Plants that mould large plastic panels need a floor-standing six-axis robot arm with a pneumatic gripper. It reaches into the open press, takes the panel, swings round and lays it down, over three shifts. We sell it from our catalogue to moulding plants, about 1,000 a year. It is a mid-priced machine: buyers compare prices, but a stopped press costs them more.

The panel is about 1.2 m by 0.6 m and weighs up to 8 kg. It is ribbed and pierced, with hardly a flat spot, and has a slot near one end. Two sprues must come out with it. Panels come in two widths, 100 mm apart, within one shift, and new panels follow every few months. Other tools will be hung on the arm too. An operator must swap tools by hand, without a spanner, and air and signals must join in the same movement.

Our controller cabinet gives motor power at 200 V, brake current and 24 V signals. The plant gives air at 6 bar. We are a machine builder with our own machining and assembly shop. Our lathes take nothing longer than 600 mm, and we can't grind gear teeth.

| Item | Target or limit |
|---|---|
| Load, tool included | 120 kg, its centre of gravity up to 150 mm ahead of the flange and 100 mm off its axis |
| Tool flange | ISO 9409-1-125-6-M10 |
| Reach, waist axis to wrist centre | at least 2,150 mm |
| Waist turn | at least 270° in all |
| Wrist roll, bend, flange turn | ±200°, ±100°, ±300°, without winding up hoses |
| Speed | 80°/s on the three main axes, 100°/s on roll and bend, 150°/s at the flange |
| Repeatability | ±1 mm |
| Standing area | at most 1.5 m square |
| Mass, down to the floor | at most 2,700 kg |
| Power failure | every axis holds |

# The design

**What 120 kg asks of each axis**

I start at the flange and work back. The wrist centre lies 250 mm behind the flange, so the load acts 400 mm from the bend axis and up to 100 mm off line: 120 × 9.81 × 0.412 = 485 N m. The wrist's own weight adds some 60, which makes about 550 N m for bend and roll. The flange axis sees 120 × 9.81 × 0.10 = 118 N m.

For reach I take a lower arm of 900 mm on a shoulder 270 mm ahead of the waist axis. The forearm is 1,300 mm long and lies 270 mm above the elbow. With the arm 65° forward and the wrist at elbow height, the reach is 270 + 900 × sin 65° + √(1,300² + 270²) = 2,413 mm.

**Keeping weight off the elbow**

The plain layout puts the elbow's motor and reducer at the elbow. They weigh 36 + 42 = 78 kg, and at full lean they would load the shoulder with 78 × 9.81 × 0.816 = 620 N m. I put them in the turret instead. There they swing a 500 mm crank, and a rear link as long as the lower arm carries the motion to the elbow housing's tail. The shoulder then carries the forearm's weight but not its tipping moment, and the crank's far end can hold a counterweight.

The price is force in the link. At the elbow's peak of 9,300 N m it is 18.6 kN with the linkage square, and 9,300 / (0.5 × cos 68°) = 50 kN at its most open. The link's eyes then see under 20 MPa on average. Even trebled at the bore's edge that is 60 MPa, which is easy for ductile iron, whose notched fatigue limit is above 100. The other price is that shoulder and elbow have their whole ranges only together, so the controller must limit the angle between them.

At the elbow the load asks 120 × 9.81 × 1.70 = 2,000 N m, and I estimate 1,000 more for forearm and wrist. A counterweight of about 100 kg at 0.69 m takes back 680. The rated torque is 3,400 N m.

The shoulder is harder. With my mass estimates, gravity at full forward lean is (150 × 0.45 + 385 × 0.90) × 9.81 × sin 65° = 3,700 N m, before any acceleration. A larger motor would have to hold that all day. A counterweight on the lower arm would add inertia at the waist. I choose two spring cans between lower arm and turret. Each holds two nested springs, which pull 9.7 kN at full lean on a lever of 209 mm: 2 × 9,700 × 0.209 = 4,050 N m. With the arm upright, their line passes through the shoulder and they do nothing, as they should.

With hard acceleration I estimate 7,450 N m at worst. The springs leave 3,400, exactly the rated torque, so there is no margin.

All three main axes use the same 31 N m servo motor with a brake. At 2,000 rpm the 131:1 cycloidal reducers give 92°/s. The waist has 35.6 × 96/28 = 122:1, which gives 98°/s.

**Castings, and a floor plate that keeps it upright**

At 1,000 a year, patterns pay and press tools for the few sheet covers don't. Base, turret, lower arm, crank and elbow housing are sand-cast iron with 1.1° of draft, milled only on seats and faces. The sheets are laser-cut.

When the waist brakes, it twists the lower arm; I allow 5,200 N m. As an open channel with 18 mm walls, the arm would see about 88 MPa and wind up badly. Closed to a box, it sees 5,200,000 / (2 × 36,000 × 18) = 4 MPa. So the back wall closes above the crank's arch. Below 345 mm it must stay open for the crank, and there it sees more, nearer the channel's 88 MPa. I must still work out that part's strength and twist, notches included, before release.

Both shoulder drives at their peak put 18.6 kN m into the turret, the springs at full lean add 4.05, and I take 25 kN m for overturning. A steel floor plate 1,320 mm square brings even the nearest edge 650 mm from the waist axis, where the machine's weight holds 2,270 × 9.81 × 0.65 = 14.5 kN m. Four M20 anchors take the rest; the far two see 10.5 / (2 × 1.28) = 4.1 kN each. A second plate, 990 mm square, spreads the base's bolts.

**A slim wrist with its motors behind the elbow**

Two wrist motors of 18 kg each at the wrist would cost the elbow 36 × 9.81 × 1.3 = 460 N m. All three therefore stand behind the elbow and help to balance the forearm. Concentric shafts run forward to the wrist.

The reducers for bend and flange sit at the far end, so that the shafts turn fast and carry little. At the bend axis's peak of 1,400 N m, its shaft carries 1,400 / (31 × 83/25) = 13.6 N m. With the whole reduction at the elbow, a 30 mm shaft with a 20 mm bore would carry all 1,400 N m, at 330 MPa.

The inner shaft is 15 mm thick and runs at 2,130 rpm. Unsupported it would whirl at about 1,400 rpm. An acetal bush at mid-span raises that to about 5,000.

These shafts are too long for our lathes, so they are bought as ground shafting. The outer one also has ring grooves and bored ends, so it must be bought finished. The roll tube is welded from tube and two turned ends, which are then ground in line. The motor gears run at 15 m/s. As we can't grind teeth, they are finish-hobbed, induction-hardened and run in an oil bath.

The forearm is cast aluminium; in iron it would weigh 2.6 times as much. At its 146 mm waist, the load and wrist give about 13 MPa at rest. Fork and gearbox are aluminium too. Eight M10 bolts at 28 kN hold the fork by friction: 8 × 28,000 × 0.062 × 0.15 = 2,080 N m, against a peak of 1,400.

The shafts also turn when the roll axis moves, so the controller must correct the other two.

**Hoses that must not wind**

Cables enter the base at the rear and rise through a hollow waist reducer. There they lie loose and twist over 810 mm of free length. A loop outside would sweep the floor area and wear.

At the wrist, a loop led straight to the tool would wind up with ±300° of flange turn. It ends instead on a rotary union with a slip ring, round the flange. The wrist body holds the union's stator, and the loop follows only roll and bend.

**Holding a panel without flats**

Suction cups need flat spots, and this panel has hardly any. Twelve small parallel grippers take its ribs and edges. With acceleration doubling the weight, each holds 8 × 9.81 × 2 / 12 = 13 N. Two fingers at 50 N and a friction of 0.3 hold 30 N. That is for an even share. All twelve stand toward one end, so when the panel hangs flat the innermost carry more, and the grippers at the sprues have to help. A sprue can snap and let the panel fall, so more panel grippers must go beyond its middle; their number is to be worked out, and they add weight and tubes.

Three grippers ride on a guided cylinder with 100 mm of stroke, for the two widths. A bar on a swivel passes the slot and hooks the panel with a quarter turn. Two more grippers take the sprues, three acetal blocks locate the panel and a sensor sees it.

A welded frame would be stiffer, but new panels come every few months. The frame is therefore slotted 30 mm aluminium profile, with laser-cut carrier plates. It slides into a changer between two gibs. Two hand levers index and clamp it, and the air and signal coupling closes as the slide goes home. With both levers open nothing else would hold it, so a spring catch in the plain gib snaps into the slide's flank and stays there until the operator pulls its knob. A ramp on the slide pushes the catch's 5 mm pin back on the way in. Even a tool of 120 kg would shear the pin with only 120 × 9.81 / 19.6 = 60 MPa.

**Building and servicing it**

Plates and base go down first, then the waist reducer, turret foot, waist motor and turret. Lower arm and crank are hung between the cheeks, and their reducers pushed in from outside. The elbow housing comes with forearm, shafts and wrist motors already built up. Then follow link pins, counterweight, spring cans, fork and wrist. The harness is pulled in before the covers close.

The waist motor comes out through the turret's front hatch, with its rear bolts reached by a hand hole. Jack screws hold each spring can at length while it is changed.

**Check against the brief**

- Load: at rest, met at the flange with 118 of 300 N m and at the elbow with 2,320 of 3,400. Bend and roll need about 550 of 600 N m, but 60 of that is a guess, so they aren't shown until the wrist's mass is worked out. The shoulder has no margin to its rated torque when accelerating hard. Its torque over a whole cycle is to be worked out; if it is too high, the springs must be stronger or the acceleration gentler.
- Flange: met, six M10 on 125 mm.
- Reach: met, 2,413 mm.
- Waist turn: met, 300°.
- Wrist travel: the angles are met, ±240°, ±120° and ±360°. Roll still lays the hose loop up to two thirds of a turn round the forearm, so its fit and life are to be tested. That misses the wish for no winding. A second rotary union at the forearm's nose would cure it, but at a high price: may the loop stay if it lasts?
- Speed: met, 90°/s on the main axes, and 120, 120 and 180°/s at the wrist.
- Repeatability: to be tested.
- Standing area: met, 1.32 m square.
- Mass: met by estimate, 2,270 kg.
- Power failure: every motor has a spring-applied brake; its hold at full load is to be tested. Nothing in the model keeps the jaws shut if the air fails, so they need check valves.
- Both panel widths: met, 100 mm of stroke.
- Panel grip: not met as drawn, since it relies on the sprues. With the extra grippers it is to be tested, above all with the panel hanging flat.
- Tool change without a spanner: met, but this gripper weighs about 30 kg and needs a stand or a hoist. The catch holds the slide only until its knob is pulled, so the gripper must rest on its stand first. We must supply that stand; its height and its rests are to be worked out.
- Other tools: not shown. Gibs and levers are to be calculated for a moving 120 kg tool.
- Three shifts: not shown. The life of springs, reducers and the waist's twisting cables has to be worked out.
- Supplies: met for 200 V motors, 24 V signals and air at 6 bar. Whether the cabinet gives the brakes' 90 V and the encoders' 5 V is still to be asked.
- Price: not costed.

Some weak spots stay. A frame this large can touch the forearm, or the base at the end of the elbow's travel, and only the program prevents it. That stays open until the controller has blocked zones for each tool. The thick parts of lower arm, crank and counterweight may hold small shrinkage voids, so first castings must be cut open.

I have still to draw the extra panel grippers, the jaws' check valves and the stand; the model below lacks all three. I won't release it without the grippers and the valves, and the stand must be ready for the first delivery.

design.py (build123d, millimetres) builds the pieces and their assembly, and ends with product, the parts list, where each made piece names the folder of its shop programs. Its other words: bodies: what moves as one, the first standing still; joins: how the copies of a body hold; joints: a tree, each at 0 in the pose drawn; loops: pins that close a linkage; couples: gears, screws, belts and cables; springs: their two ends; order: each copy with the way it comes from, and how far; show: about six seconds of the product at work; stands: false if it is held, hung or bolted down; mounted: what a wall, door or bench holds; yearly: how many are made in a year; spec: the ratings, loads, sizes and flows of such a product; drives: what moves each axis; tools: tool points with their payload; harnesses: wires and cables with their ends, holds and runs, cut to length; tolerances: datums, sizes and fits that matter, by piece. Part 1 of 6:

FILE: design.py
"""Six-axis parallel-link robot for 120 kg, on its floor plates, with a pneumatic take-out gripper."""
import math
from collections import namedtuple
from contextlib import contextmanager
from functools import cache

from build123d import *


# A machined feature. way: the side that the tool comes from; level: where its face lies on that axis;
# at: places on the other two axes, in the order x, y, z; core: the diameter or width that is open already.
Cut = namedtuple("Cut", "kind way level at size depth core", defaults=[0])
# A turned shape along z. outside and inside: the first z, then (diameter, up to z) for each step; mouths: the ends where the bore has a long lead-in;
# ramps: the levels of the shoulders that pass into a lip seal.
Turned = namedtuple("Turned", "outside inside threads grooves mouths ramps", defaults=[(), (), (), (), ()])
Screwed = namedtuple("Screwed", "male d pitch z0 z1")
Teeth = namedtuple("Teeth", "module count z0 z1")
MIDDLE = [(0, 0)]
WAYS = {"+X": (1, 0, 0), "-X": (-1, 0, 0), "+Y": (0, 1, 0), "-Y": (0, -1, 0), "+Z": (0, 0, 1), "-Z": (0, 0, -1)}
ACROSS = {"+X": "+Y", "-X": "-Y", "+Y": "-X", "-Y": "+X", "+Z": "+X", "-Z": "-X"}


def spot(way, level, a=0, b=0):
    return Vector({"X": (level, a, b), "Y": (a, level, b), "Z": (a, b, level)}[way[-1]])


def facing(way, level, a=0, b=0):
    """The place on a face whose z points the way that the face looks."""
    return Plane(spot(way, level, a, b), WAYS[ACROSS[way]], WAYS[way]).location


def polar(r, angle, a=0, b=0):
    return a + r * math.cos(math.radians(angle)), b + r * math.sin(math.radians(angle))


def ring(r, count, start=0, a=0, b=0):
    return [polar(r, start + 360 * k / count, a, b) for k in range(count)]


def four(da, db, a=0, b=0):
    return [(a - da, b - db), (a + da, b - db), (a + da, b + db), (a - da, b + db)]


def paired(points):
    """The points, and their mirror images in the reverse order."""
    return [*points, *[(-p[0], *p[1:]) for p in reversed(points)]]


def shifted(points, a, b):
    return [(p[0] + a, p[1] + b, *p[2:]) for p in points]


def oblong(a0, a1, b0, b1, r=0):
    """An outline is a list of corners (a, b), or (a, b, radius)."""
    return [(a0, b0, r), (a1, b0, r), (a1, b1, r), (a0, b1, r)]


def disc(r, a=0, b=0):
    return oblong(a - r, a + r, b - r, b + r, r)


def half_round(r, start):
    """The corners of the arc of a circle that lies beyond a = start."""
    sweep = math.degrees(math.acos(start / r))
    return [polar(r, -sweep), *[(*polar(r / math.cos(math.radians(sweep / 2)), s * sweep / 2), r) for s in (-1, 1)], polar(r, sweep)]


def octagon(half, corner, r=0):
    return paired([(half - corner, -half, r), (half, corner - half, r), (half, half - corner, r), (half - corner, half, r)])


def pear(r, small, distance):
    """The outline round a circle at the origin and a smaller one below it."""
    lean = math.asin((r - small) / distance)
    return paired([(small * math.tan(math.pi / 4 - lean / 2), -distance - small, small), (r * math.tan(math.pi / 4 + lean / 2), r, r)])


def rounded(points, r):
    return [p if len(p) == 3 else (*p, r) for p in points]


def dowel_slot(way, level, first, at, d, depth):
    """A dowel's seat is a short slot that points at the first dowel or pilot, and takes up the error in their distance"""
    along = (Vector(*at) - Vector(*first)).normalized()
    slot = oblong(-d / 2 - 0.5, d / 2 + 0.5, -d / 2, d / 2, 0.4 * d)
    return Cut("pocket", way, level, [(at[0] + a * along.X - b * along.Y, at[1] + a * along.Y + b * along.X, r) for a, b, r in slot], 0, depth)


def hole_and_slot(kind, way, level, at, d, depth):
    return [Cut(kind, way, level, at[:1], d, depth), dowel_slot(way, level, *at, d, depth)]


def sunk(way, level, at, screw, depth, head):
    """Clearance holes with counterbores that are head deep."""
    return [Cut("bore", way, level, at, COUNTERBORE[screw], head), Cut("drill", way, level, at, CLEAR[screw], depth)]


def bevels(outline, level, size):
    """Along the straight sides of a plate's top face."""
    clockwise = [p[:2] for p in reversed(outline)]
    return [Cut("bevel", "+Z", level, [start, end], 0, size) for start, end in zip(clockwise, clockwise[1:] + clockwise[:1])]


def clip_groove(bore, z):
    """For a circlip that lies on a ring's face at z."""
    groove, thick, width, band = CIRCLIPS[bore]
    return Cut("groove", "+Z", z + width, MIDDLE, groove, width, bore)


# ---- Standards
PITCH = {3: 0.5, 4: 0.7, 5: 0.8, 6: 1, 8: 1.25, 10: 1.5, 12: 1.75, 16: 2, 20: 2.5}
TAP_DRILL = {3: 2.5, 4: 3.3, 5: 4.2, 6: 5, 8: 6.8, 10: 8.5, 12: 10.2, 16: 14, 20: 17.5}
CLEAR = {3: 3.4, 4: 4.5, 5: 5.5, 6: 6.6, 8: 9, 10: 11, 12: 13.5, 16: 17.5, 20: 22}
COUNTERBORE = {4: 8, 5: 10, 6: 11, 8: 15, 10: 18, 12: 20, 16: 26, 20: 33}
CAP_HEAD = {3: (5.5, 2.5), 4: (7, 3), 5: (8.5, 4), 6: (10, 5), 8: (13, 6), 10: (16, 8), 12: (18, 10), 16: (24, 14), 20: (30, 17)}
BUTTON_HEAD = {4: (7.6, 2.2, 2.5), 5: (9.5, 2.75, 3), 6: (10.5, 3.3, 4), 8: (14, 4.4, 5), 10: (17.5, 5.5, 6)}
NUT = {6: (10, 5.2), 10: (16, 8.4), 20: (30, 18)}
WASHER = {5: (5.3, 10, 1), 8: (8.4, 16, 1.6), 10: (10.5, 20, 2), 12: (13, 24, 2.5), 20: (21, 37, 3)}  # ISO 7089
BEARINGS = {  # kind, bore, outside, width, grams; ball bearings have clearance C3
    "61844-2RS": ("sealed thin-section ball", 220, 270, 24, 2400), "61820": ("thin-section ball", 100, 125, 13, 310),
    "32012": ("tapered roller", 60, 95, 23, 590), "32008": ("tapered roller", 40, 68, 19, 270),
    "BS2-2206-2RS": ("sealed spherical roller", 30, 62, 25, 340), "6020": ("sealed ball", 100, 150, 24, 1250),
    "6910": ("sealed ball", 50, 72, 12, 130), "6006": ("sealed ball", 30, 55, 13, 120),
    "3202": ("double-row angular contact ball", 15, 35, 16, 66), "6002": ("sealed ball", 15, 32, 9, 30)}
FIT_K5, FIT_M5, FIT_G6, FIT_N7, FIT_H7 = 0.01, 0.02, -0.02, -0.02, 0.02  # mean deviations of journals and seats; on g6 and in H7 a ring slides
CIRCLIPS = {30: (29, 1.5, 1.6, -2.3), 32: (33.7, 1.2, 1.3, 3.2), 62: (65, 2, 2.15, 5.5)}  # shaft snap ring WR 30, and DIN 472: groove diameter, thickness, groove width, width inward
KEY, KEY_LENGTH, LONG_KEY_LENGTH, KEY_SEAT = 5, 12, 20, 3  # DIN 6885 A 5 x 5
KEY_RISE, KEY_PLAY = {5: 2.3, 6: 2.8, 10: 3.3}, 0.3  # DIN 6885: a keyway's depth in the hub, by its width
DRAFT, LEAD_IN, PILOT_PLAY, BACKLASH = 1.1, 0.5, 0.06, 0.12
MOUTH, MOUTH_ANGLE = 2, 30  # the long lead-in, which opens 0.6 wider than an O-ring in its groove
MOUTH_FLARE = MOUTH * math.tan(math.radians(MOUTH_ANGLE))
RAMP = (2, 3.5)  # rise and length of the lead-in for a seal's lip, DIN 3760
STOCK, SIDE_STOCK, TIE_WEB = 3, 5.5, 14  # on castings: stock across the pull, and at the parting on faces with draft

# ---- Skeleton
PLATE = 30
BASE_Z = 2 * PLATE
BASE_HEIGHT = 280
SHOULDER_HEIGHT, SHOULDER_OFFSET = 1000, 270
ARM_LENGTH, CRANK_LENGTH = 900, 500
ELBOW_RISE, FOREARM_LENGTH, WRIST_LENGTH = 270, 1300, 250
TURN, LEAN, DIP, ROLL, BEND, TWIST = -17, 24, 23.7, -90, 42, 2.5

BASE = Pos(0, 0, BASE_Z)
SEAT = BASE * Pos(0, 0, BASE_HEIGHT)
DECK = SEAT * Rot(0, 0, TURN)
SHOULDER = BASE * Rot(0, 0, TURN) * Pos(0, -SHOULDER_OFFSET, SHOULDER_HEIGHT)
ARM = SHOULDER * Rot(-LEAN, 0, 0)
CRANK = SHOULDER * Rot(DIP, 0, 0)
LINK = CRANK * Pos(0, CRANK_LENGTH, 0) * Rot(-DIP - LEAN, 0, 0)
ELBOW = ARM * Pos(0, 0, ARM_LENGTH) * Rot(LEAN + DIP, 0, 0)
FOREARM = ELBOW * Pos(0, 0, ELBOW_RISE) * Rot(90, 0, 0)  # z along J4
ROLLED = FOREARM * Rot(0, 0, 180 + ROLL)  # at J4's zero the dress pack runs straight along the forearm's side
FORK = ROLLED * Pos(0, 0, FOREARM_LENGTH)  # x along J5
WRIST = FORK * Rot(BEND, 0, 0)  # z along J6
TOOL = WRIST * Pos(0, 0, WRIST_LENGTH) * Rot(0, 0, TWIST + ROLL)

# ---- Floor plates
FLOOR_HALF, FLOOR_SHIFT = 660, -10
FLOOR_OUTLINE = oblong(-FLOOR_HALF, FLOOR_HALF, FLOOR_SHIFT - FLOOR_HALF, FLOOR_SHIFT + FLOOR_HALF, 4)
ANCHORS, PLATE_BOLTS = four(622, 620, 0, FLOOR_SHIFT), four(463, 463)
BASE_BOLTS = four(282, 355) + four(355, 282)
LOCATING_PINS = [(-282, -404), (282, -404)]
FLOOR_CUTS = [Cut("drill", "+Z", PLATE, ANCHORS + [(466, -577)], 22, PLATE), Cut("tap", "+Z", PLATE, PLATE_BOLTS, 20, PLATE + 5), Cut("drill", "+Z", PLATE, [(-600, -556)], 12, PLATE)]
PAD, PAD_THICK, PADS = oblong(-78, 78, -57, 57, 6), 12, [(-497, -590), (45, -590)]
PAD_CUTS = [Cut("tap", "+Z", PAD_THICK, four(50, 25), 8, PAD_THICK + 3)]
EDGE_BREAK = 1
BASE_PLATE = oblong(-495, 495, -495, 495, 4)
BASE_PLATE_CUTS = [Cut("drill", "+Z", PLATE, PLATE_BOLTS, 22, PLATE), Cut("tap", "+Z", PLATE, BASE_BOLTS, 20, PLATE + 5), Cut("ream", "+Z", PLATE, LOCATING_PINS, 20, PLATE + 1)]
FLOOR_EDGES, BASE_PLATE_EDGES = (bevels(outline, PLATE, EDGE_BREAK) for outline in (FLOOR_OUTLINE, BASE_PLATE))

# ---- Base
BASE_FLANGE, BASE_FACE, BASE_WALL = 35, 394, 18
BASE_RIB = [(330, -STOCK), (497, -STOCK), (495, 40), (362, 222), (330, 222)]
BASE_TUNNEL = oblong(-132, 132, 40, 200, 15)
BASE_TIE = Pos(0, 215, 24)  # the harness is tied low, so that it rises on the waist's axis for as long as it can
EARTH_BOSS, EARTH_FACE, BASE_EARTHS = oblong(58, 128, 14, 88, 6), 238, [(76, 78), (110, 78)]  # two bare spots on that web
BASE_PLUGS = [(238, (128, -328)), (225, (338, 100))]  # height and place
COVER, COVER_THICK, COVER_SCREWS = oblong(-160, 160, 8, 234, 6), 4, four(147, 100, 0, 121)
DRAIN = [(-108, 120)]
SIDE_FACE, SIDE_OPENING = 390, oblong(-125, 125, 72, 184, 15)
SIDE_PADS = [Rot(0, 0, angle) * Pos(SIDE_FACE, 0, -STOCK) * Rot(0, -DRAFT, 0) * facing("+X", 0) for angle in (0, 180)]  # the side covers lie on the drafted faces
SIDE_COVER, SIDE_SCREWS = oblong(-155, 155, 49, 213, 6), four(142, 70, 0, 131)
WAIST_CASE_BOLTS, PIPE_SCREWS, PIPE_BORE, BUSH_SEAT = ring(207, 12, 15), ring(61, 4, 45), 88, BASE_HEIGHT - 19.1
STOP_RING_RADIUS, STOP_RING_BORE, STOP_RING_THICK, RING_SCREWS = 316, 520, 12, ring(288, 6, 0)
STOP_RING = disc(STOP_RING_RADIUS)
STOP_Y, STOP_THICK = -272, 45
STOP_BOLTS, STOP_DOWELS = [(-52, -293), (-3, -293)], [(-27.5, -293), (36, -293)]  # in a crash the stop's upright bends, at 110 kN, before they give
ZERO_PIN, WAIST_ZERO = 8, [(0, 300)]  # for mastering: at an axis's zero, a pin goes through one link into the next
BASE_CUTS = [
    Cut("face", "+Z", BASE_HEIGHT, MIDDLE, 634, STOCK), Cut("face", "-Z", 0, MIDDLE, (804, 804), STOCK),
    Cut("seat", "+Z", BASE_HEIGHT, MIDDLE, 380, 5), Cut("seat", "+Z", BASE_HEIGHT - 5, MIDDLE, 140, 8),
    Cut("bore", "+Z", BASE_HEIGHT - 13, MIDDLE, 99, 6.1), Cut("seat", "+Z", BUSH_SEAT, MIDDLE, PIPE_BORE, 18),
    Cut("face", "-Y", -BASE_FACE, [(0, 120)], (334, 244), STOCK), Cut("face", "+Y", BASE_FACE, [(0, 120)], (334, 244), STOCK),
    Cut("bore", "+Z", BASE_FLANGE + 2, BASE_BOLTS, 40, 2), Cut("drill", "+Z", BASE_FLANGE, BASE_BOLTS, 24, BASE_FLANGE),
    Cut("tap", "+Z", BASE_HEIGHT, WAIST_CASE_BOLTS, 12, 23), Cut("tap", "+Z", BASE_HEIGHT, RING_SCREWS, 8, 16),
    Cut("tap", "+Z", BASE_HEIGHT, STOP_BOLTS, 16, 32), Cut("ream", "+Z", BASE_HEIGHT, STOP_DOWELS, 16, 24),
    Cut("spot", "+Y", EARTH_FACE + 2, BASE_EARTHS, 26, 2), Cut("tap", "+Y", EARTH_FACE, BASE_EARTHS, 6, 14),
    *[Cut("tap", "+Z", level, [place], 6, 14) for level, place in BASE_PLUGS],
    Cut("tap", "+Z", BASE_HEIGHT - 13, PIPE_SCREWS, 6, 14),
    Cut("tap", "-Y", -BASE_FACE, COVER_SCREWS, 6, 14), Cut("tap", "+Y", BASE_FACE, COVER_SCREWS, 6, 14)]
BASE_SLANTED = [(pad, Cut("tap", "+Z", 0, SIDE_SCREWS, 6, 14)) for pad in SIDE_PADS]
STOP_RING_CUTS = [Cut("drill", "+Z", STOP_RING_THICK, RING_SCREWS, CLEAR[8], STOP_RING_THICK), Cut("drill", "+Z", STOP_RING_THICK, STOP_BOLTS, CLEAR[16], STOP_RING_THICK),
                  Cut("ream", "+Z", STOP_RING_THICK, STOP_DOWELS, 16, STOP_RING_THICK + 1), Cut("ream", "+Z", STOP_RING_THICK, WAIST_ZERO, ZERO_PIN, STOP_RING_THICK + 1)]
WAIST_STOP = rounded([(-80, 0), (112, 0), (112, 8), (54, 40, 8), (50, 128), (26, 128), (17, 50, 8), (-23, 50, 8), (-30, 128), (-80, 128)], 3)
STOP_HOLES = [(x, STOP_Y - y) for x, y in STOP_BOLTS + STOP_DOWELS]
WAIST_STOP_CUTS = [*sunk("+Y", 128, STOP_HOLES[:1], 16, 128, 18), Cut("drill", "+Y", 50, STOP_HOLES[1:2], CLEAR[16], 50), Cut("seat", "-Y", 0, STOP_HOLES[2:], 16, 25)]

# ---- Connector panel, battery box and backup board
INLETS, INLET_WINDOW, INLET_SCREWS = [(-35, 105), (35, 105), (-105, 105)], (17.5, 43), four(16, 51.5)  # heavy-duty housing 16 B: cut-out 35 x 86, holes 32 x 103
AIR_INLET, BATTERY_AT, BATTERY_LEAD, EARTH_AT = (0, 178), (100, 120), (110, 173), (-70, 180)
BATTERY_SCREWS = [(0, -68), (0, 68)]
BOARD_AT, BOARD, BOARD_THICK, BOARD_HOLES, BOARD_POST = (96, 120), (25, 40), 1.6, four(20, 35), 10
PANEL_CUTS = [Cut("tap", "+Z", COVER_THICK, [(a + da, b + db) for a, b in INLETS for da, db in INLET_SCREWS] + [(BATTERY_AT[0] + a, BATTERY_AT[1] + b) for a, b in BATTERY_SCREWS], 4, 6),
              Cut("tap", "+Z", COVER_THICK, [(BOARD_AT[0] + a, BOARD_AT[1] + b) for a, b in BOARD_HOLES], 3, 6), Cut("tap", "+Z", COVER_THICK, [AIR_INLET], 10, 8),
              Cut("tap", "+Z", COVER_THICK, [EARTH_AT], 6, 7)]
BASE_COVER_CUTS = [Cut("tap", "+Z", COVER_THICK, DRAIN, 10, 8)]

# ---- Servo motors: the flange's face is z = 0, the shaft points to -z, the sockets to -y
Servo = namedtuple("Servo", "flange thick body corner length cap cap_end spigot bolts bolt shaft reach key power coder")
MAIN = Servo(98, 22, 94, 63, 188, 87, 255, 114.3, ring(100, 4, 45), 12, 35, 55, 10, 146, 216)
SMALL = Servo(74, 14, 72, 34, 278, 72, 338, 110, ring(87, 4, 45), 8, 22, 58, 6, 190, 258)
Plug = namedtuple("Plug", "d rise run")
LARGE_PLUG, SMALL_PLUG, SOCKET = Plug(44, 76, 40), Plug(32, 52, 34), 10
SPIGOT, GROOVE_DEPTH = 8, 2.4

# ---- Waist, from the base's top face
FOOT_RIM, FOOT_TOP, FOOT_RADIUS, WAIST_TOP = 19, 160, 252, 100
FOOT_HUB, WAIST_SEAL = 88, 93
FOOT_PORT_ANGLES = (195, 45)  # grease nipple and relief plug stand in the open, on the foot's side
FOOT_PORTS = [Rot(0, 0, angle) * Pos(250, 0, 125) * Rot(0, 88.5, 0) for angle in FOOT_PORT_ANGLES]
WAIST_RATIO = 35.6
WAIST_CASE = Turned([-4, (380 - PILOT_PLAY, 0), (440, 30), (390, 85)], [-4, (350.2, 29.9), (366.2, 70.1), (350.2, 85)])
WAIST_CARRIER = Turned([2, (350, 30), (366, 70), (350 - PILOT_PLAY, WAIST_TOP)], [2, (170.2, 59.9), (190.2, 80.1), (170.2, WAIST_TOP)],
                       grooves=[(350 - 2 * GROOVE_DEPTH, WAIST_SEAL - 2, WAIST_SEAL + 2)])
WAIST_INPUT = Turned([10, (170, 60), (190, 80), (170, 106), (116 - PILOT_PLAY, 110)], [10, (104, 110)])
GEAR_SCREWS = ring(75, 6)
CENTRE_TEETH, WAIST_TEETH = Teeth(2.5, 96, 106, 130), Teeth(2.5, 28, 104, 132)
WAIST_MOTOR_AT = (0, -CENTRE_TEETH.module * (CENTRE_TEETH.count + WAIST_TEETH.count) / 2)
FOOT_BOLTS = ring(158, 12, -90)[1:]
TURRET_BOLTS, TURRET_DOWELS = paired([polar(230, angle) for angle in (-21, 8, 32, 66)]), paired([polar(230, 20)])
WAIST_CARRIER_CUTS = [Cut("tap", "+Z", WAIST_TOP, FOOT_BOLTS, 16, 32)]
WAIST_INPUT_CUTS = [Cut("tap", "+Z", 106, GEAR_SCREWS, 8, 18)]
CABLE_PIPE = Turned([-13, (140 - PILOT_PLAY, -5), (102, 117), (100 + FIT_M5, FOOT_TOP + 4)], [-13, (PIPE_BORE, FOOT_TOP + 4)])
PIPE_BUSH = Turned([-22, (PIPE_BORE + 0.1, 0), (98, 6)], [-22, (76, 6)], mouths=("-Z", "+Z"))  # one at each mouth keeps the harness off the metal
CABLE_PIPE_CUTS = [Cut("drill", "-Z", -13, PIPE_SCREWS, CLEAR[6], 8)]
CENTRE_GEAR = Turned([106, (245, 130)], [106, (116, 117), (125 + FIT_N7, 130)])
CENTRE_GEAR_CUTS = sunk("+Z", 130, GEAR_SCREWS, 8, 24, 9)
WAIST_PINION = Turned([104, (75, 132), (56, 150)], [104, (MAIN.shaft, 150)])
WAIST_PINION_CUTS = [Cut("tap", "-X", -28, [(0, 141)], 6, 14)]
FOOT_SKIN = [(0, FOOT_RIM), (257, FOOT_RIM), (256, 44, 4), (FOOT_RADIUS, 49, 4), (249, FOOT_TOP + STOCK), (0, FOOT_TOP + STOCK)]
FOOT_ROOM = [(0, -25), (232, -25), (234, FOOT_RIM), (231, 112, 10), (196, 112, 6), (192, FOOT_HUB), (135, FOOT_HUB), (134, 138, 5), (0, 138)]
DOG_ROOT, DOG_SPLAY, DOG_UNDER = (28, 282), 24, 64  # the dog passes over the stop's toe, and its buffers meet the uprights squarely
FOOT_DOG = paired([(DOG_ROOT[0], 236, 6), (*DOG_ROOT, 6), (*polar(54, 90 - DOG_SPLAY, *DOG_ROOT), 5)])
DOG_FLANKS = [Pos(s * DOG_ROOT[0], DOG_ROOT[1], FOOT_RIM) * Rot(0, 0, -s * DOG_SPLAY) * Rot(0, -s * DRAFT, 0) * facing(way, 0, 24, 76) for s, way in ((1, "+X"), (-1, "-X"))]
DOG_BUFFER, DOG_BUFFER_THICK, DOG_BUFFER_SCREWS = oblong(-21, 21, -28, 28, 5), 25, [(0, -14), (0, 14)]
FOOT_CAM = rounded([polar(236, -112), polar(269, -112), polar(269, -94), polar(236, -94)], 8)
CAM_NOTCH = rounded([polar(258, -108), polar(300, -108), polar(300, -98), polar(258, -98)], 10)
RIM_HOLES = [pair + side for pair in (-46, -29, -12) for side in (-2.5, 2.5)]  # angles of the holes for a limit switch's cams
FOOT_SLANTED = [(flank, Cut("tap", "+Z", 0, DOG_BUFFER_SCREWS, 8, 18)) for flank in DOG_FLANKS] + [(Rot(0, 0, angle), Cut("tap", "+X", 256.5, [(0, 36)], 6, 10)) for angle in RIM_HOLES]
FOOT_SLANTED += [(place, cut) for place in FOOT_PORTS for cut in (Cut("tap", "+Z", 0, MIDDLE, 8, 14), Cut("drill", "+Z", 0, MIDDLE, 6, 68))]
FOOT_CUTS = [
    Cut("face", "+Z", FOOT_TOP, MIDDLE, 504, STOCK), Cut("seat", "+Z", FOOT_TOP, MIDDLE, 125, 12), Cut("bore", "+Z", FOOT_TOP - 12, MIDDLE, 108, 12),
    Cut("seat", "+Z", FOOT_TOP, [WAIST_MOTOR_AT], MAIN.spigot, 10), Cut("bore", "+Z", FOOT_TOP - 10, [WAIST_MOTOR_AT], 82, 14),
    *sunk("+Z", FOOT_TOP, FOOT_BOLTS, 16, 67, 17), Cut("seat", "-Z", FOOT_HUB, MIDDLE, 350, WAIST_TOP - FOOT_HUB, 250),
    Cut("mouth", "+Z", FOOT_TOP, [WAIST_MOTOR_AT], MAIN.spigot, MOUTH), Cut("mouth", "-Z", FOOT_HUB, MIDDLE, 350, MOUTH),
    Cut("pocket", "-Z", FOOT_RIM, oblong(-64, 64, 258, 346, 10), 0, DOG_UNDER - FOOT_RIM), Cut("pocket", "-Z", FOOT_RIM, CAM_NOTCH, 0, 36),
    Cut("seat", "+Z", FOOT_TOP, TURRET_DOWELS, 16, 24), Cut("ream", "-Z", DOG_UNDER, WAIST_ZERO, ZERO_PIN, 68),
    Cut("tap", "+Z", FOOT_TOP, TURRET_BOLTS, 16, 30), Cut("tap", "+Z", FOOT_TOP, [(a, b + WAIST_MOTOR_AT[1]) for a, b in MAIN.bolts], MAIN.bolt, 26)]

# ---- Turret, about the shoulder's axis
TURRET_FLOOR = BASE_HEIGHT + FOOT_TOP - SHOULDER_HEIGHT
TURRET_FLANGE, HATCH_FACE = 24, -109
CHEEK_IN, CHEEK_OUT, CHEEK_RADIUS, EAR_OUT, EAR_RISE = 128, 203, 176, 195, 212
TURRET_SIDE = rounded([(-108, -534), (435, -545), (435, -290), (170, -60), (-108, -60)], 14)
TURRET_PLAN = paired([(202, -109, 14), (158, 436, 25)])
CHEEK = [(-CHEEK_RADIUS, CHEEK_RADIUS, CHEEK_RADIUS), (-CHEEK_RADIUS, -50, CHEEK_RADIUS), (-5, -345, 12), (CHEEK_RADIUS, -50, CHEEK_RADIUS - 6), (CHEEK_RADIUS, CHEEK_RADIUS, CHEEK_RADIUS)]
BEAK = rounded([(-60, -186), (-150, -172), (-247, -68), (-249, -16), (-232, 36), (-150, 112), (-60, 112)], 12)
HUB_SLOT = [(-300, 1, 10), (-166, -61, 10), (-128, -180, 150), (150, -180, 60), (480, -372, 10), (480, 310, 10), (-300, 310, 10)]
CRANK_WAY = rounded([(225, -219), (480, -367), (480, 0), (225, 0)], 12)
SHELF = rounded([(-296, 0), (-172, -58), (-182, 60, 150), (-110, 160), (-296, 160)], 8)
TURRET_ROOM = rounded([(-88, -516), (416, -516), (416, -358), (146, -200), (-88, -200)], 18)
TURRET_ROOM_PLAN = paired([(184, -95, 20), (142, 420, 20)])
LANE, TURRET_GLAND, GLAND_FACE, GLAND = -20, (125, -240), 179, 40  # the harness passes beside the crank
WAIST_TIE, SHOULDER_TIE = Pos(0, 290, -345) * Rot(90, 0, 0), Pos(LANE, 147, -197) * Rot(125, 0, 0)
HATCH, HATCH_THICK, HATCH_SCREWS = oblong(-160, 160, -529, -276, 6), 3, four(146, 114, 0, -403)
# The waist motor is changed with the turret in place: its rear bolts are reached by the hand hole, and it is lifted, tipped forward and drawn through the hatch.
HATCH_OPENING = oblong(-160, -60, -516, -286, 16)
HAND_FACE, HAND_AT, HAND_PAD, HAND_HOLE = -185, (255, -428), oblong(-90, 90, -75, 75, 14), oblong(-66, 66, -52, 52, 20)
HAND_COVER, HAND_SCREWS = oblong(-85, 85, -70, 70, 10), four(74, 59)
BUFFER_TILT, BUFFER_SEAT, BUFFER_AT, BUFFER_THICK = 25, -127, -192, 28
BUFFER, BUFFER_SCREWS = oblong(-66, 66, -19, 19, 5), [(-42, 0), (42, 0)]
HEEL_LEVEL, BACK_STOP = -153, 50.5  # the arm's heel meets its buffer at this height and lean
TURRET_BUFFERS = [Rot(-BUFFER_TILT, 0, 0) * Pos(0, BUFFER_AT, BUFFER_SEAT),  # J2 forward
                  Pos(-102, 152, HEEL_LEVEL - BUFFER_THICK) * Rot(0, 0, 90),  # J2 backward
                  Rot(-30.2, 0, 0) * Pos(0, 490, -62 - BUFFER_THICK)]  # J3 upward
BUFFER_HOLES = Cut("tap", "+Z", 0, BUFFER_SCREWS, 8, 18)
TURRET_SLANTED = [(place, BUFFER_HOLES) for place in TURRET_BUFFERS]
HEEL_STEP, CRANK_RIB = [(110, -180), (226, -180), (226, -236), (110, -190)], [(330, -295), (425, -350), (425, -382), (330, -327)]  # they bear the hidden buffers
SHOULDER_ZERO = [(48, 172)]

# ---- Shoulder drives, along the axis from the middle
SHOULDER_RATIO, OUTPUT_FACE, CASE_SEAT, PLATE_FACE, MOTOR_FACE = 131, 95, 178, 238, 262
PLATE_RING, CASE_RING = ring(138, 8, 22.5), ring(138, 8)
HUB_BOLTS = [polar(86, post + side) for post in (90, 210, 330) for side in (-22, 0, 22)]
HUB_DOWEL = [(0, 58)]
SHOULDER_CASE = Turned([CHEEK_IN + 2, (250 - PILOT_PLAY, CASE_SEAT), (299, CHEEK_OUT), (240 - PILOT_PLAY, 209)], [CHEEK_IN + 2, (220.2, 144.9), (232.2, 195.1), (220.2, 209)], grooves=[(250 - 2 * GROOVE_DEPTH, 166, 170)])
SHOULDER_OUTPUT = Turned([OUTPUT_FACE - 6, (70 - PILOT_PLAY, OUTPUT_FACE), (220 + FIT_M5, 145), (232, 195), (220, 210)], [OUTPUT_FACE - 6, (30.2, 186), (62, 210)])
SHOULDER_INPUT = Turned([125, (30, 188), (56, 250)], [125, (9, MOTOR_FACE - MAIN.reach), (MAIN.shaft, 250)])
MOTOR_PLATE = Turned([CHEEK_OUT, (324, PLATE_FACE), (250, MOTOR_FACE)], [CHEEK_OUT, (240, 211), (216, 232), (MAIN.spigot, MOTOR_FACE)], mouths=("+Z",))
GREASE_PORTS = [(0, 112), (0, -112)]
MOTOR_PLATE_CUTS = [Cut("drill", "+Z", PLATE_FACE, PLATE_RING, CLEAR[12], PLATE_FACE - CHEEK_OUT), Cut("tap", "+Z", MOTOR_FACE, MAIN.bolts, MAIN.bolt, 21),
                    Cut("tap", "+Z", MOTOR_FACE, GREASE_PORTS, 8, 10), Cut("drill", "+Z", MOTOR_FACE, GREASE_PORTS, 5, 52)]
PIN_SCREWS = ring(30, 4, 45)
TURRET_CUTS = [
    Cut("face", "-Z", TURRET_FLOOR, [(0, SHOULDER_OFFSET)], 2 * FOOT_RADIUS, SIDE_STOCK), Cut("face", "-Y", HATCH_FACE, [(0, -403)], (330, 262), 7),
    Cut("tap", "-Y", HATCH_FACE, HATCH_SCREWS, 6, 12),
    *[cut for s, way in ((1, "+X"), (-1, "-X")) for cut in (
        Cut("face", way, s * CHEEK_OUT, MIDDLE, 340, STOCK, 230), Cut("bore", way, s * CHEEK_OUT, MIDDLE, 300, CHEEK_OUT - CASE_SEAT, 236),
        Cut("seat", way, s * CASE_SEAT, MIDDLE, 250, CASE_SEAT - CHEEK_IN + 1, 236), Cut("bore", way, s * (CHEEK_OUT + 1), [(0, EAR_RISE)], 82, CHEEK_OUT + 1 - EAR_OUT),
        Cut("mouth", way, s * CASE_SEAT, MIDDLE, 250, MOUTH), Cut("drill", way, s * (EAR_OUT - 42), [(0, EAR_RISE)], 25, EAR_OUT - 40 - CHEEK_IN),
        Cut("seat", way, s * EAR_OUT, [(0, EAR_RISE)], 34, 42), Cut("tap", way, s * CASE_SEAT, PLATE_RING + CASE_RING, 12, 26),
        Cut("bore", way, s * (GLAND_FACE + 8), [TURRET_GLAND], GLAND + 14, 8), Cut("seat", way, s * GLAND_FACE, [TURRET_GLAND], GLAND, 16),
        Cut("tap", way, s * EAR_OUT, [(a, b + EAR_RISE) for a, b in PIN_SCREWS], 8, 18), Cut("tap", way, s * (CHEEK_OUT - 2), [(-10, -245), (-10, -292)], 10, 14))],
    *[Cut("pocket", way, s * level, oblong(a0, a1, TURRET_FLOOR + TURRET_FLANGE, TURRET_FLOOR + TURRET_FLANGE + 22, 10), 0, depth, 16)  # seats for the bolts' heads
      for s, way in ((1, "+X"), (-1, "-X")) for level, a0, a1, depth in ((250, 163, 416, 68), (165, 458, 530, 85))],
    Cut("pocket", "-X", HAND_FACE - STOCK, shifted(HAND_PAD, *HAND_AT), 0, STOCK), Cut("tap", "-X", HAND_FACE, shifted(HAND_SCREWS, *HAND_AT), 6, 14),
    *hole_and_slot("seat", "-Z", TURRET_FLOOR, shifted(TURRET_DOWELS, 0, SHOULDER_OFFSET), 16, 17), Cut("ream", "-X", -EAR_OUT - 2, SHOULDER_ZERO, ZERO_PIN, EAR_OUT + 3 - CHEEK_IN),
    Cut("drill", "-Z", TURRET_FLOOR, [(a, b + SHOULDER_OFFSET) for a, b in TURRET_BOLTS], CLEAR[16], TURRET_FLANGE)]

# ---- Lower arm, from the shoulder's axis up
HUB_RADIUS, HUB_HALF, YOKE_IN, YOKE_OUT, ARM_WALL, CAN_PIN = 170, 125, 103, 160, 18, 765
ARM_ROWS = [(90, 118, -90, 86), (250, 120, -93, 86), (708, 135, -106, 86), (750, 159, -107, 88)]  # z, half width, front, back; the raw flanks pass the cans with over 6 to spare
YOKE = [(-108, 744, 14), (0, 716, 60), (90, 741, 14), (104, 1004, 100), (-106, 1004, 100)]
ARM_PAD = rounded([(-99, 130), (-60, 130), (-60, 250), (-99, 236)], 8)
CRANK_SLOT = [(-210, -42, 10), (-140, -28, 10), (-140, 58, 100), (40, 280, 10), (40, 385, 10), (215, 385, 10), (310, 130, 10), (310, -210, 10), (-210, -210, 10)]
ELBOW_SLOT = rounded([(-150, 730), (20, 734), (52, 680), (76, 535), (150, 535), (150, 1045), (-150, 1045)], 12)
# The waist twists the arm, so it is a closed box: its back wall arches over the crank, and runs up under the elbow's tail to a top wall between the yoke's cheeks
SLOT_RIGHT, SLOT_LEFT, ARCH_FOOT, ARCH_TOP = -80, 98, 200, 345
CRANK_ARCH = [(-100, ARCH_FOOT), (SLOT_RIGHT, ARCH_FOOT), (SLOT_RIGHT, ARCH_TOP, 100), (SLOT_LEFT, ARCH_TOP, 30), (SLOT_LEFT, ARCH_FOOT), (110, ARCH_FOOT), (110, 390), (-100, 390)]
ARM_HEAD = rounded([(-150, 712), (10, 716), (35, 673), (72, 490), (150, 490), (150, 1045), (-150, 1045)], 12)
ARM_MOUTH, ARM_HAND_HOLE = oblong(-65, 35, -80, -4, 30), disc(50, LANE, 605)  # the harness leaves by the first, and is tied through the second
ARM_TIES = [Pos(LANE, -36, z) * Rot(-90, 0, 0) for z in (290, 590)]
ARM_HOLES = [(x, z) for z in (262, 402, 542, 682) for x in (-45, 45)] + [(-45, 722), (45, 722), (-100, 317), (100, 317)]
TRUNNION_CIRCLE = 76
TRUNNION_SCREWS, TRUNNION_JACKS = ring(TRUNNION_CIRCLE, 6), ring(TRUNNION_CIRCLE, 2, 90)
YOKE_HOLES, YOKE_SIDE_HOLES, HUB_KEEPERS = paired([(130, 783), (130, 888)]), [(-52, 758), (-52, 796)], ring(139.5, 6)
HEEL = [(20, HEEL_LEVEL), (226, HEEL_LEVEL, 6), (226, HEEL_LEVEL + 32, 10), (120, -10)]  # as it stands at the back stop
LINK_BUFFER_AT, LINK_BUFFER_SEAT, LINK_BUFFER_HEIGHT = [(0, 436)], 87, 45  # the rear link's eye meets it when the elbow opens 68.3 degrees past square
ARM_EARTH, ARM_EARTH_FACE, ELBOW_ZERO = (22, 296), -37, (-72, 58)
ARM_CUTS = [
    *[cut for s, way in ((1, "+X"), (-1, "-X")) for cut in (
        Cut("face", way, s * HUB_HALF, MIDDLE, 2 * HUB_RADIUS, STOCK, 200), Cut("face", way, s * YOKE_OUT, [(0, 860)], (220, 290), STOCK),
        Cut("seat", way, s * YOKE_OUT, [(0, ARM_LENGTH)], 110, YOKE_OUT - YOKE_IN + 1, 94), Cut("seat", way, s * YOKE_OUT, [(0, CAN_PIN)], 34, 42),
        Cut("tap", way, s * YOKE_OUT, [(a, b + ARM_LENGTH) for a, b in TRUNNION_SCREWS] + [(a, b + CAN_PIN) for a, b in PIN_SCREWS], 8, 20),
        Cut("tap", way, s * YOKE_OUT, YOKE_SIDE_HOLES, 8, 16))],
    Cut("seat", "+X", HUB_HALF, MIDDLE, 270 + FIT_N7, 24, 244), Cut("bore", "+X", HUB_HALF - 24, MIDDLE, 260, 5, 244), Cut("tap", "+X", HUB_HALF, HUB_KEEPERS, 4, 10),
    Cut("bore", "-X", -HUB_HALF, MIDDLE, 222, HUB_HALF - OUTPUT_FACE - STOCK, 200), Cut("bore", "-X", -OUTPUT_FACE - STOCK, MIDDLE, 222, STOCK),
    Cut("seat", "-X", -OUTPUT_FACE, MIDDLE, 70, 8), Cut("tap", "-X", -OUTPUT_FACE, HUB_BOLTS, 16, 39), dowel_slot("-X", -OUTPUT_FACE, *MIDDLE, *HUB_DOWEL, 12, 14),
    Cut("ream", "-X", -120, SHOULDER_ZERO, ZERO_PIN, 12), Cut("ream", "-X", -YOKE_OUT, [(ELBOW_ZERO[0], ELBOW_ZERO[1] + ARM_LENGTH)], ZERO_PIN, YOKE_OUT - YOKE_IN + 1),
    Cut("face", "+Y", LINK_BUFFER_SEAT, LINK_BUFFER_AT, (84, 84), 4), Cut("tap", "+Y", LINK_BUFFER_SEAT, LINK_BUFFER_AT, 12, 24),
    Cut("spot", "+Y", ARM_EARTH_FACE + 1, [ARM_EARTH], 18, 1), Cut("tap", "+Y", ARM_EARTH_FACE, [ARM_EARTH], 6, 16),
    Cut("tap", "-Y", -106, YOKE_HOLES, 10, 16),
    *[Cut("tap", "-Y", -94 - round((z - 250) * 0.03), [(x, z)], 10, 11) for x, z in ARM_HOLES]]

# ---- Crank, counterweight and rear link
CRANK_PARTING, CRANK_HALF, WEIGHT_SEAT, WEIGHT_BACK, LINK_HALF, PIN_CORE = 60, 132, 585, 800, 41, 43
CRANK_WEB = [(-115, -134, 113), (400, -40, 20), (400, 52, 20), (-115, 134, 113)]
CRANK_HEAD = rounded([(322, -10), (380, -62), (WEIGHT_SEAT + SIDE_STOCK, -62), (WEIGHT_SEAT + SIDE_STOCK, 62), (525, 80), (372, 80), (322, 52)], 14)
LINK_SLOT = rounded([(170, 92), (438, -18), (438, -100), (562, -100), (562, -12), (640, 30), (640, 150), (170, 150)], 10)
WEIGHT = rounded([(WEIGHT_SEAT - SIDE_STOCK, -120), (762, -116), (WEIGHT_BACK + 3, -74), (WEIGHT_BACK + 3, 58), (752, 98), (WEIGHT_SEAT - SIDE_STOCK, 88)], 16)
WEIGHT_NOTCH = rounded([(540, -30), (830, 124), (830, 150), (540, 150)], 8)
WEIGHT_SLOTS = [(0, -40, 28), *paired([(68, 60, 62), (136, 60, 62)])]  # x, and front and back top, of the cored slots in its underside, which let it freeze sound
CRANK_CHAMBER = rounded([(345, 0), (390, -40), (528, -40), (528, 56), (380, 58), (345, 38)], 10)
WEIGHT_BOLTS, PIN_HEAD_SCREWS = four(102, 32), ring(36, 4)
CRANK_CUTS = [
    Cut("face", "+X", OUTPUT_FACE, MIDDLE, 226, STOCK), Cut("seat", "+X", OUTPUT_FACE, MIDDLE, 70, 8), Cut("tap", "+X", OUTPUT_FACE, HUB_BOLTS, 16, 30),
    dowel_slot("+X", OUTPUT_FACE, *MIDDLE, *HUB_DOWEL, 12, 14),
    *[cut for s, way in ((1, "+X"), (-1, "-X")) for cut in (
        Cut("bore", way, s * (CRANK_HALF + 2), [(CRANK_LENGTH, 0)], 94, 2, PIN_CORE - 2), Cut("seat", way, s * CRANK_HALF, [(CRANK_LENGTH, 0)], 50, CRANK_HALF - 43, PIN_CORE - 2))],
    Cut("tap", "+X", CRANK_HALF, [(a + CRANK_LENGTH, b) for a, b in PIN_HEAD_SCREWS], 6, 15),
    Cut("face", "+Y", WEIGHT_SEAT, MIDDLE, (272, 130), SIDE_STOCK), Cut("tap", "+Y", WEIGHT_SEAT, WEIGHT_BOLTS, 20, 38)]
WEIGHT_CUTS = [Cut("face", "-Y", WEIGHT_SEAT, [(0, -16)], (412, 212), SIDE_STOCK), *sunk("+Y", WEIGHT_BACK + 4, WEIGHT_BOLTS, 20, 220, 51)]
WEIGHT_BUFFER = Pos(0, CRANK_LENGTH, 0) * Rot(27.7, 0, 0) * Pos(0, 180, -28 - BUFFER_THICK) * Rot(0, 0, 90)  # the rear link meets it when the elbow closes 62.3 degrees past square
WEIGHT_TOP = Pos(0, 730, 95) * Rot(3.3, 0, 0)
WEIGHT_SLANTED = [(WEIGHT_BUFFER, BUFFER_HOLES), (WEIGHT_TOP, Cut("tap", "+Z", 0, paired([(175, 0)]), 12, 26))]  # the second: for two lifting eyes
LINK_ENDS, LINK_SEAT, LINK_NIPPLE = [(0, 0), (0, ARM_LENGTH)], 13, 44  # from the middle: the bearings' seats, and the sunk nipple between them
LINK_BORE = 61
LINK_CUTS = [*[cut for s, way in ((1, "+X"), (-1, "-X")) for cut in (Cut("face", way, s * LINK_HALF, LINK_ENDS, 106, STOCK), Cut("seat", way, s * LINK_HALF, LINK_ENDS, 68 + FIT_N7, LINK_HALF - LINK_SEAT, 52))],
             Cut("bore", "+X", LINK_SEAT, LINK_ENDS, LINK_BORE, 2 * LINK_SEAT + 1, 52), Cut("spot", "+Y", LINK_NIPPLE + 8, LINK_ENDS, 20, 8), Cut("tap", "+Y", LINK_NIPPLE, LINK_ENDS, 8, 16)]


def link_pin(half):
    """The pin and its cap clamp both bearings between cheeks that end half from the middle"""
    clamp = LINK_SEAT + BEARINGS["32008"][3]
    return (Turned([-60, (34 - PILOT_PLAY, 1 - clamp), (40 + FIT_K5, clamp), (50 - PILOT_PLAY, half), (90, half + 8)], ramps=[clamp]),
            [Cut("drill", "+Z", half + 8, PIN_HEAD_SCREWS, CLEAR[6], 8), Cut("tap", "-Z", -60, MIDDLE, 12, 30)],
            Turned([clamp, (50 - PILOT_PLAY, half + 0.5), (90, half + 8)], [clamp, (34, 62), (CLEAR[12], half + 8)], ramps=[clamp]))


TAIL_HALF, ELBOW_SEAT, ELBOW_BOSS = 98, 64, 44  # from the middle: the housing's sides, its bearings' seats, and the ends of their bosses
CRANK_PIN, CRANK_PIN_CUTS, CRANK_CAP = link_pin(CRANK_HALF)
TAIL_PIN, TAIL_PIN_CUTS, TAIL_CAP = link_pin(TAIL_HALF)
# The spacer takes the bolt's force, and its length sets the preload. Its collar keeps it within 1 of the link's axis until the pin comes, and lets the grease by
LINK_SPACER = Turned([-LINK_SEAT, (48, -9), (LINK_BORE - 2, 9), (48, LINK_SEAT)], [-LINK_SEAT, (40.2, LINK_SEAT)], mouths=("-Z", "+Z"))
# The shims' thickness is picked at assembly, and sets the elbow bearings' preload. Each is a half ring, and slides out sideways
# once two jack screws M8, which bear on the arm between the halves, have eased the trunnion by 0.2
SHIM_THICK, SHIM_BORE, SHIM_GAP, TRUNNION_FLANGE = 0.5, 111, 10, 174
SHIM = half_round(TRUNNION_FLANGE / 2, SHIM_GAP / 2) + half_round(SHIM_BORE / 2, SHIM_GAP / 2)[::-1]
SHIM_HOLES = [disc(CLEAR[8] / 2, a, b) for a, b in TRUNNION_SCREWS if a > 0]
TRUNNION_FACE = YOKE_OUT + SHIM_THICK + 7
# The cones are the rings that are adjusted, and so slide on their journals
TRUNNION = Turned([ELBOW_SEAT, (60 + FIT_G6, ELBOW_SEAT + 23), (70, 106), (110 - PILOT_PLAY, YOKE_OUT + SHIM_THICK), (TRUNNION_FLANGE, TRUNNION_FACE)], ramps=[ELBOW_SEAT + 23])
TRUNNION_CUTS = [Cut("drill", "+Z", TRUNNION_FACE, TRUNNION_SCREWS, CLEAR[8], 7), Cut("tap", "+Z", TRUNNION_FACE, TRUNNION_JACKS, 8, 10)]

# ---- Balancers: the can from its upper pin downward, the rod from its lower pin upward
CAN_X, CAN_TOP, CAN_BOTTOM, EYE_NECK, STUD_END = 232, -62, -474, 58, 32
EYE_BACK, EYE_FRONT, EYE_SEAT = -16, 19, 12.5
CAN_REACH = Vector(0, CAN_PIN * math.sin(math.radians(LEAN)), CAN_PIN * math.cos(math.radians(LEAN)) - EAR_RISE)
EYE = rounded(paired([(18, -42), (42, -18), (42, 24), (20, EYE_NECK)]), 4)
EYE_CUTS = [Cut("seat", "+Z", EYE_FRONT, MIDDLE, 62 + FIT_N7, EYE_FRONT + EYE_SEAT), Cut("bore", "+Z", -EYE_SEAT, MIDDLE, 55, 4.5), clip_groove(62, EYE_SEAT), Cut("tap", "+Y", EYE_NECK, MIDDLE, 20, 34)]
EYE_CAP_FACE = CAN_X + EYE_FRONT + 5
EYE_CAP = Turned([CAN_X + EYE_SEAT, (38, EYE_CAP_FACE - 4), (64, EYE_CAP_FACE)], [CAN_X + EYE_SEAT, (CLEAR[10], EYE_CAP_FACE)])


def can_pin(face):
    return (Turned([face - 40, (34 - PILOT_PLAY, face), (78, face + 11), (38, CAN_X - EYE_SEAT), (30 + FIT_G6, CAN_X + EYE_SEAT - 0.5)]),
            [Cut("drill", "+Z", face + 11, PIN_SCREWS, CLEAR[8], 11), Cut("tap", "+Z", CAN_X + EYE_SEAT - 0.5, MIDDLE, 10, 18)])


EAR_PIN, EAR_PIN_CUTS = can_pin(EAR_OUT)
ARM_PIN, ARM_PIN_CUTS = can_pin(YOKE_OUT)
CAN_BORE = 168  # of cylinder tube, which is sold honed
CAN_TUBE = Turned([CAN_BOTTOM + 8, (180, CAN_TOP - 6)], [CAN_BOTTOM + 8, (CAN_BORE, CAN_TOP - 28), (172, CAN_TOP - 6)], [Screwed(False, 172, 2, CAN_TOP - 24, CAN_TOP - 6)])
OUTER_PILOT, INNER_PILOT, PILOT_LENGTH = 127.4, 95.4, 10  # at both ends, each spring has a pilot in its bore; 4 stay free to the tube and to the other spring
OUTER_SEAT = CAN_BOTTOM + 16
INNER_SEAT, BUSH_TOP = OUTER_SEAT + PILOT_LENGTH, OUTER_SEAT + 2 * PILOT_LENGTH

CAN_END = Turned([CAN_BOTTOM, (180, CAN_BOTTOM + 8), (CAN_BORE - 0.4, OUTER_SEAT), (OUTER_PILOT, INNER_SEAT), (INNER_PILOT, BUSH_TOP)], [CAN_BOTTOM, (32, BUSH_TOP)])
CAN_LID = Turned([CAN_TOP - 22, (172, CAN_TOP - 6), (180, CAN_TOP), (34, -EYE_NECK), (20, -STUD_END)], (),
                 [Screwed(True, 172, 2, CAN_TOP - 22, CAN_TOP - 10), Screwed(True, 20, 2.5, 5 - EYE_NECK, -STUD_END)], [(169, CAN_TOP - 10, CAN_TOP - 6), (16.4, -EYE_NECK, 5 - EYE_NECK)])
# A can is closed without load: a draw bolt in the rod's end pulls the springs together first, and a pin spanner in the lid's two holes turns the lid.
# Then two jack screws M10x80 in these holes bear on the spring plate, and hold the eyes at the pins' distance to fit or remove the can.
JACK_HOLES, CAN_NIPPLE = [(0, -62), (0, 62)], [(22, 68)]  # the grease runs down the bore to the guide band
CAN_LID_CUTS, ROD_CUTS = [Cut("tap", "+Z", CAN_TOP, JACK_HOLES, 10, 25), Cut("tap", "+Z", CAN_TOP, CAN_NIPPLE, 8, 25)], [Cut("tap", "-Z", STUD_END, MIDDLE, 8, 12)]
ROD_BUSH = Turned([CAN_BOTTOM, (32.04, BUSH_TOP), (42, BUSH_TOP + 4)], [CAN_BOTTOM, (25.08, BUSH_TOP + 4)])
PISTON_AT = 432
ROD = Turned([STUD_END, (20, EYE_NECK), (25, PISTON_AT), (20, PISTON_AT + 34)], (),
             [Screwed(True, 20, 2.5, STUD_END, EYE_NECK - 5), Screwed(True, 20, 2.5, PISTON_AT + 9, PISTON_AT + 34)], [(16.4, EYE_NECK - 5, EYE_NECK)])
PISTON_RIM, PISTON_TOP = PISTON_AT + 8, PISTON_AT + 28
BAND_AT, BAND_GROOVE, BAND_THICK = PISTON_RIM + 5, 9.7, 1.5  # for guide strip 9.5 x 1.5, which alone touches the tube
PISTON = Turned([PISTON_RIM - 2 * PILOT_LENGTH, (INNER_PILOT, PISTON_RIM - PILOT_LENGTH), (OUTER_PILOT, PISTON_RIM), (CAN_BORE - 1, PISTON_TOP)],
                [PISTON_RIM - 2 * PILOT_LENGTH, (30, PISTON_AT), (20.2, PISTON_AT + 14), (50, PISTON_TOP)], grooves=[(CAN_BORE - 2 * BAND_THICK, BAND_AT, BAND_AT + BAND_GROOVE)])
PISTON_CUTS = [Cut("drill", "+Z", PISTON_TOP, ring(36, 4, 45), 10, PISTON_TOP - PISTON.outside[0])]  # the air passes from side to side
SPRING_SPACE = round(PISTON_RIM - CAN_REACH.length - OUTER_SEAT, 2)
Coil = namedtuple("Coil", "wire outer turns free fitted")
SPRING_WIRE = "54SiCr6, 1650 MPa"  # the springs are shot-peened, as they work at every stroke of J2
OUTER_SPRING, INNER_SPRING = Coil(16, 160, 7, 396, SPRING_SPACE), Coil(12, 120, 9.5, 380, SPRING_SPACE - 2 * PILOT_LENGTH)  # 9.7 kN a can at full lean: both take 4050 N m off J2

# ---- Elbow housing, about the elbow's axis; what lies on the forearm's axis is measured forward from the elbow
BARREL_FRONT, BARREL_BACK, BARREL_FLANGE, ROLL_SEAT = 220, 85, 110, 122
ELBOW_SIDE = rounded([(-216, 230), (-219, 58), (-158, -28), (-30, -92, 80), (90, -50, 60), (215, -22, 60), (500, -66, 50), (562, 0, 30), (530, 104), (280, 129), (-90, 129), (-90, 230)], 12)
BARREL = [(0, BARREL_BACK - SIDE_STOCK), (160, BARREL_BACK - SIDE_STOCK), (160, BARREL_FLANGE + 1, 3), (130, BARREL_FLANGE + 6, 4), (128, BARREL_FRONT + SIDE_STOCK, 10), (0, BARREL_FRONT + SIDE_STOCK)]
BARREL_ROOM = [(0, 36), (86, 40), (86, 131), (91, 135), (91, 201), (86, 205), (86, 266), (0, 270)]
ELBOW_CHANNEL = rounded([(-175, -130), (420, -130), (420, 90), (280, 111), (-110, 111), (-125, 152), (-198, 152), (-198, 64), (-175, 30)], 16)
TAIL_SLOT = oblong(380, 610, -125, 62, 12)
ELBOW_TIE, ELBOW_GLAND, ELBOW_CLIP = Pos(20, 160, 80) * Rot(180, 0, 0), (305, 72), (-150, 100)
CLIP_REACH, CLIP_BORE, POST_CLIP_BORE = 20, 13, 16
FOREARM_BOLTS, ROLL_CASE_BOLTS = ring(102, 8, 22.5), ring(99, 12, 15)
GEARBOX_BOLTS, GEARBOX_DOWELS = paired([polar(146, angle) for angle in (-38, -16, 24, 68)]), paired([polar(146, 4)])
ELBOW_NIPPLES, ELBOW_BOSS_RADIUS, ELBOW_PLUG = paired([(ELBOW_SEAT - 5, 0)]), 70, [(-158, 172)]
ELBOW_CUTS = [
    *[cut for s, way in ((1, "+X"), (-1, "-X")) for cut in (
        Cut("bore", way, s * (TAIL_HALF + 2), MIDDLE, 110, 2, 78), Cut("seat", way, s * TAIL_HALF, MIDDLE, 95 + FIT_N7, TAIL_HALF - ELBOW_SEAT, 78),
        Cut("seat", way, s * ELBOW_SEAT, MIDDLE, 85, ELBOW_SEAT - ELBOW_BOSS + 1, 78),
        Cut("bore", way, s * (TAIL_HALF + 2), [(CRANK_LENGTH, 0)], 94, 2, PIN_CORE - 2), Cut("seat", way, s * TAIL_HALF, [(CRANK_LENGTH, 0)], 50, TAIL_HALF - 43, PIN_CORE - 2))],
    Cut("tap", "+X", TAIL_HALF, [(a + CRANK_LENGTH, b) for a, b in PIN_HEAD_SCREWS], 6, 15),
    Cut("bore", "-X", -TAIL_HALF - 2, [ELBOW_GLAND, (ELBOW_CLIP[0], ELBOW_CLIP[1] + CLIP_REACH / 2)], GLAND + 14, 2), Cut("seat", "-X", -TAIL_HALF, [ELBOW_GLAND], GLAND, 20), Cut("tap", "-X", -TAIL_HALF, [ELBOW_CLIP], 6, 12),
    Cut("face", "-Y", -BARREL_FRONT, [(0, ELBOW_RISE)], 262, SIDE_STOCK, 160), Cut("seat", "-Y", -BARREL_FRONT, [(0, ELBOW_RISE)], 180, 8.2, 168),
    Cut("pocket", "+Y", 7 - BARREL_BACK, [(-170, 150, 10), (170, 150, 10), (170, 440, 160), (-170, 440, 160)], 0, 7),
    Cut("seat", "+Y", -BARREL_BACK, [(0, ELBOW_RISE)], 216, ROLL_SEAT - BARREL_BACK, 168), Cut("seat", "+Y", -ROLL_SEAT, [(0, ELBOW_RISE)], 178, 14, 168),
    Cut("tap", "-Y", -BARREL_FRONT, [(a, b + ELBOW_RISE) for a, b in FOREARM_BOLTS], 12, 26), Cut("tap", "+Y", -ROLL_SEAT, [(a, b + ELBOW_RISE) for a, b in ROLL_CASE_BOLTS], 8, 20),
    Cut("tap", "-Z", -ELBOW_BOSS_RADIUS, ELBOW_NIPPLES, 8, 10), Cut("drill", "-Z", -ELBOW_BOSS_RADIUS, ELBOW_NIPPLES, 5, 30),
    Cut("ream", "-X", -TAIL_HALF - 2, [ELBOW_ZERO], ZERO_PIN, 12), Cut("tap", "+X", TAIL_HALF + 2, ELBOW_PLUG, 10, 15),
    Cut("seat", "+Y", -BARREL_BACK, [(a, b + ELBOW_RISE) for a, b in GEARBOX_DOWELS], 10, 14),
    Cut("spot", "-Y", -BARREL_FLANGE - 6, [(a, b + ELBOW_RISE) for a, b in GEARBOX_BOLTS], 20, 6),
    Cut("drill", "+Y", -BARREL_BACK, [(a, b + ELBOW_RISE) for a, b in GEARBOX_BOLTS], CLEAR[12], BARREL_FLANGE - BARREL_BACK)]

# ---- Wrist gearbox
# Its gears reach 15 m/s, and so run in oil ISO VG 68. The box tilts with J3 and is three quarters full, 4.2 litres, so that all three wheels dip at every tilt.
# Their flanks bear 370 MPa at the motors' peak. They are finish-hobbed and then hardened by induction, which distorts them least, but not ground
GEARBOX_BACK, GEARBOX_PARTING, WRIST_MOTOR_FACE, GEARBOX_FLAT = -25, 60, -45, -126
PINION_COUNT, WHEEL_COUNT, MODULE = 50, 70, 2
MOTOR_CIRCLE = MODULE * (PINION_COUNT + WHEEL_COUNT) / 2
MOTOR_ANGLE = {"J4": 90, "J5": 0, "J6": 180}
WRIST_MOTORS = [polar(MOTOR_CIRCLE, angle) for angle in MOTOR_ANGLE.values()]
BACK_SCREWS = [polar(120, angle) for angle in (45, 135, 225, 252, 288, 315)]
BACK_DOWELS, OIL_PLUGS = ring(127, 2, 35), [polar(95, 45), (0, -100)]  # level plug and drain, with the forearm level
VENT_FACE, VENT_AT = MOTOR_CIRCLE + 65, [(0, -8)]  # it is filled through the vent's hole; the vent's spring keeps the oil in at any tilt
GEARBOX_CUTS = [Cut("face", "+Z", BARREL_BACK, MIDDLE, 324, STOCK, 170), Cut("face", "-Z", GEARBOX_BACK, [(0, 31)], (380, 318), STOCK),
                Cut("tap", "+Z", BARREL_BACK, GEARBOX_BOLTS, 12, 24), Cut("tap", "-Z", GEARBOX_BACK, BACK_SCREWS, 8, 20),
                *hole_and_slot("seat", "+Z", BARREL_BACK, GEARBOX_DOWELS, 10, 11), Cut("seat", "-Z", GEARBOX_BACK, BACK_DOWELS, 8, 12),
                Cut("spot", "+Y", VENT_FACE + 3, VENT_AT, 20, 3), Cut("tap", "+Y", VENT_FACE, VENT_AT, 10, 12)]
BACK_THICK = GEARBOX_BACK - WRIST_MOTOR_FACE
BACK_PLATE = rounded([(-168, -8), (-8, -168), (168, -168), (168, 168), (-168, 168)], 8)  # it is fitted turned by 45 degrees
BACK_MOTORS, PLATE_SCREWS, PLATE_DOWELS, PLATE_PLUGS = ([tuple(Vector(*p).rotate(Axis.Z, -45))[:2] for p in places] for places in (WRIST_MOTORS, BACK_SCREWS, BACK_DOWELS, OIL_PLUGS))
POST_AT, POST_LENGTH = (0, 157), 80
CABLE_POST, CABLE_POST_CUTS = Turned([-16, (10, 0), (16, POST_LENGTH)], (), [Screwed(True, 10, PITCH[10], -16, -3)], [(7.7, -3, 0)]), [Cut("tap", "+Z", POST_LENGTH, MIDDLE, 6, 13)]
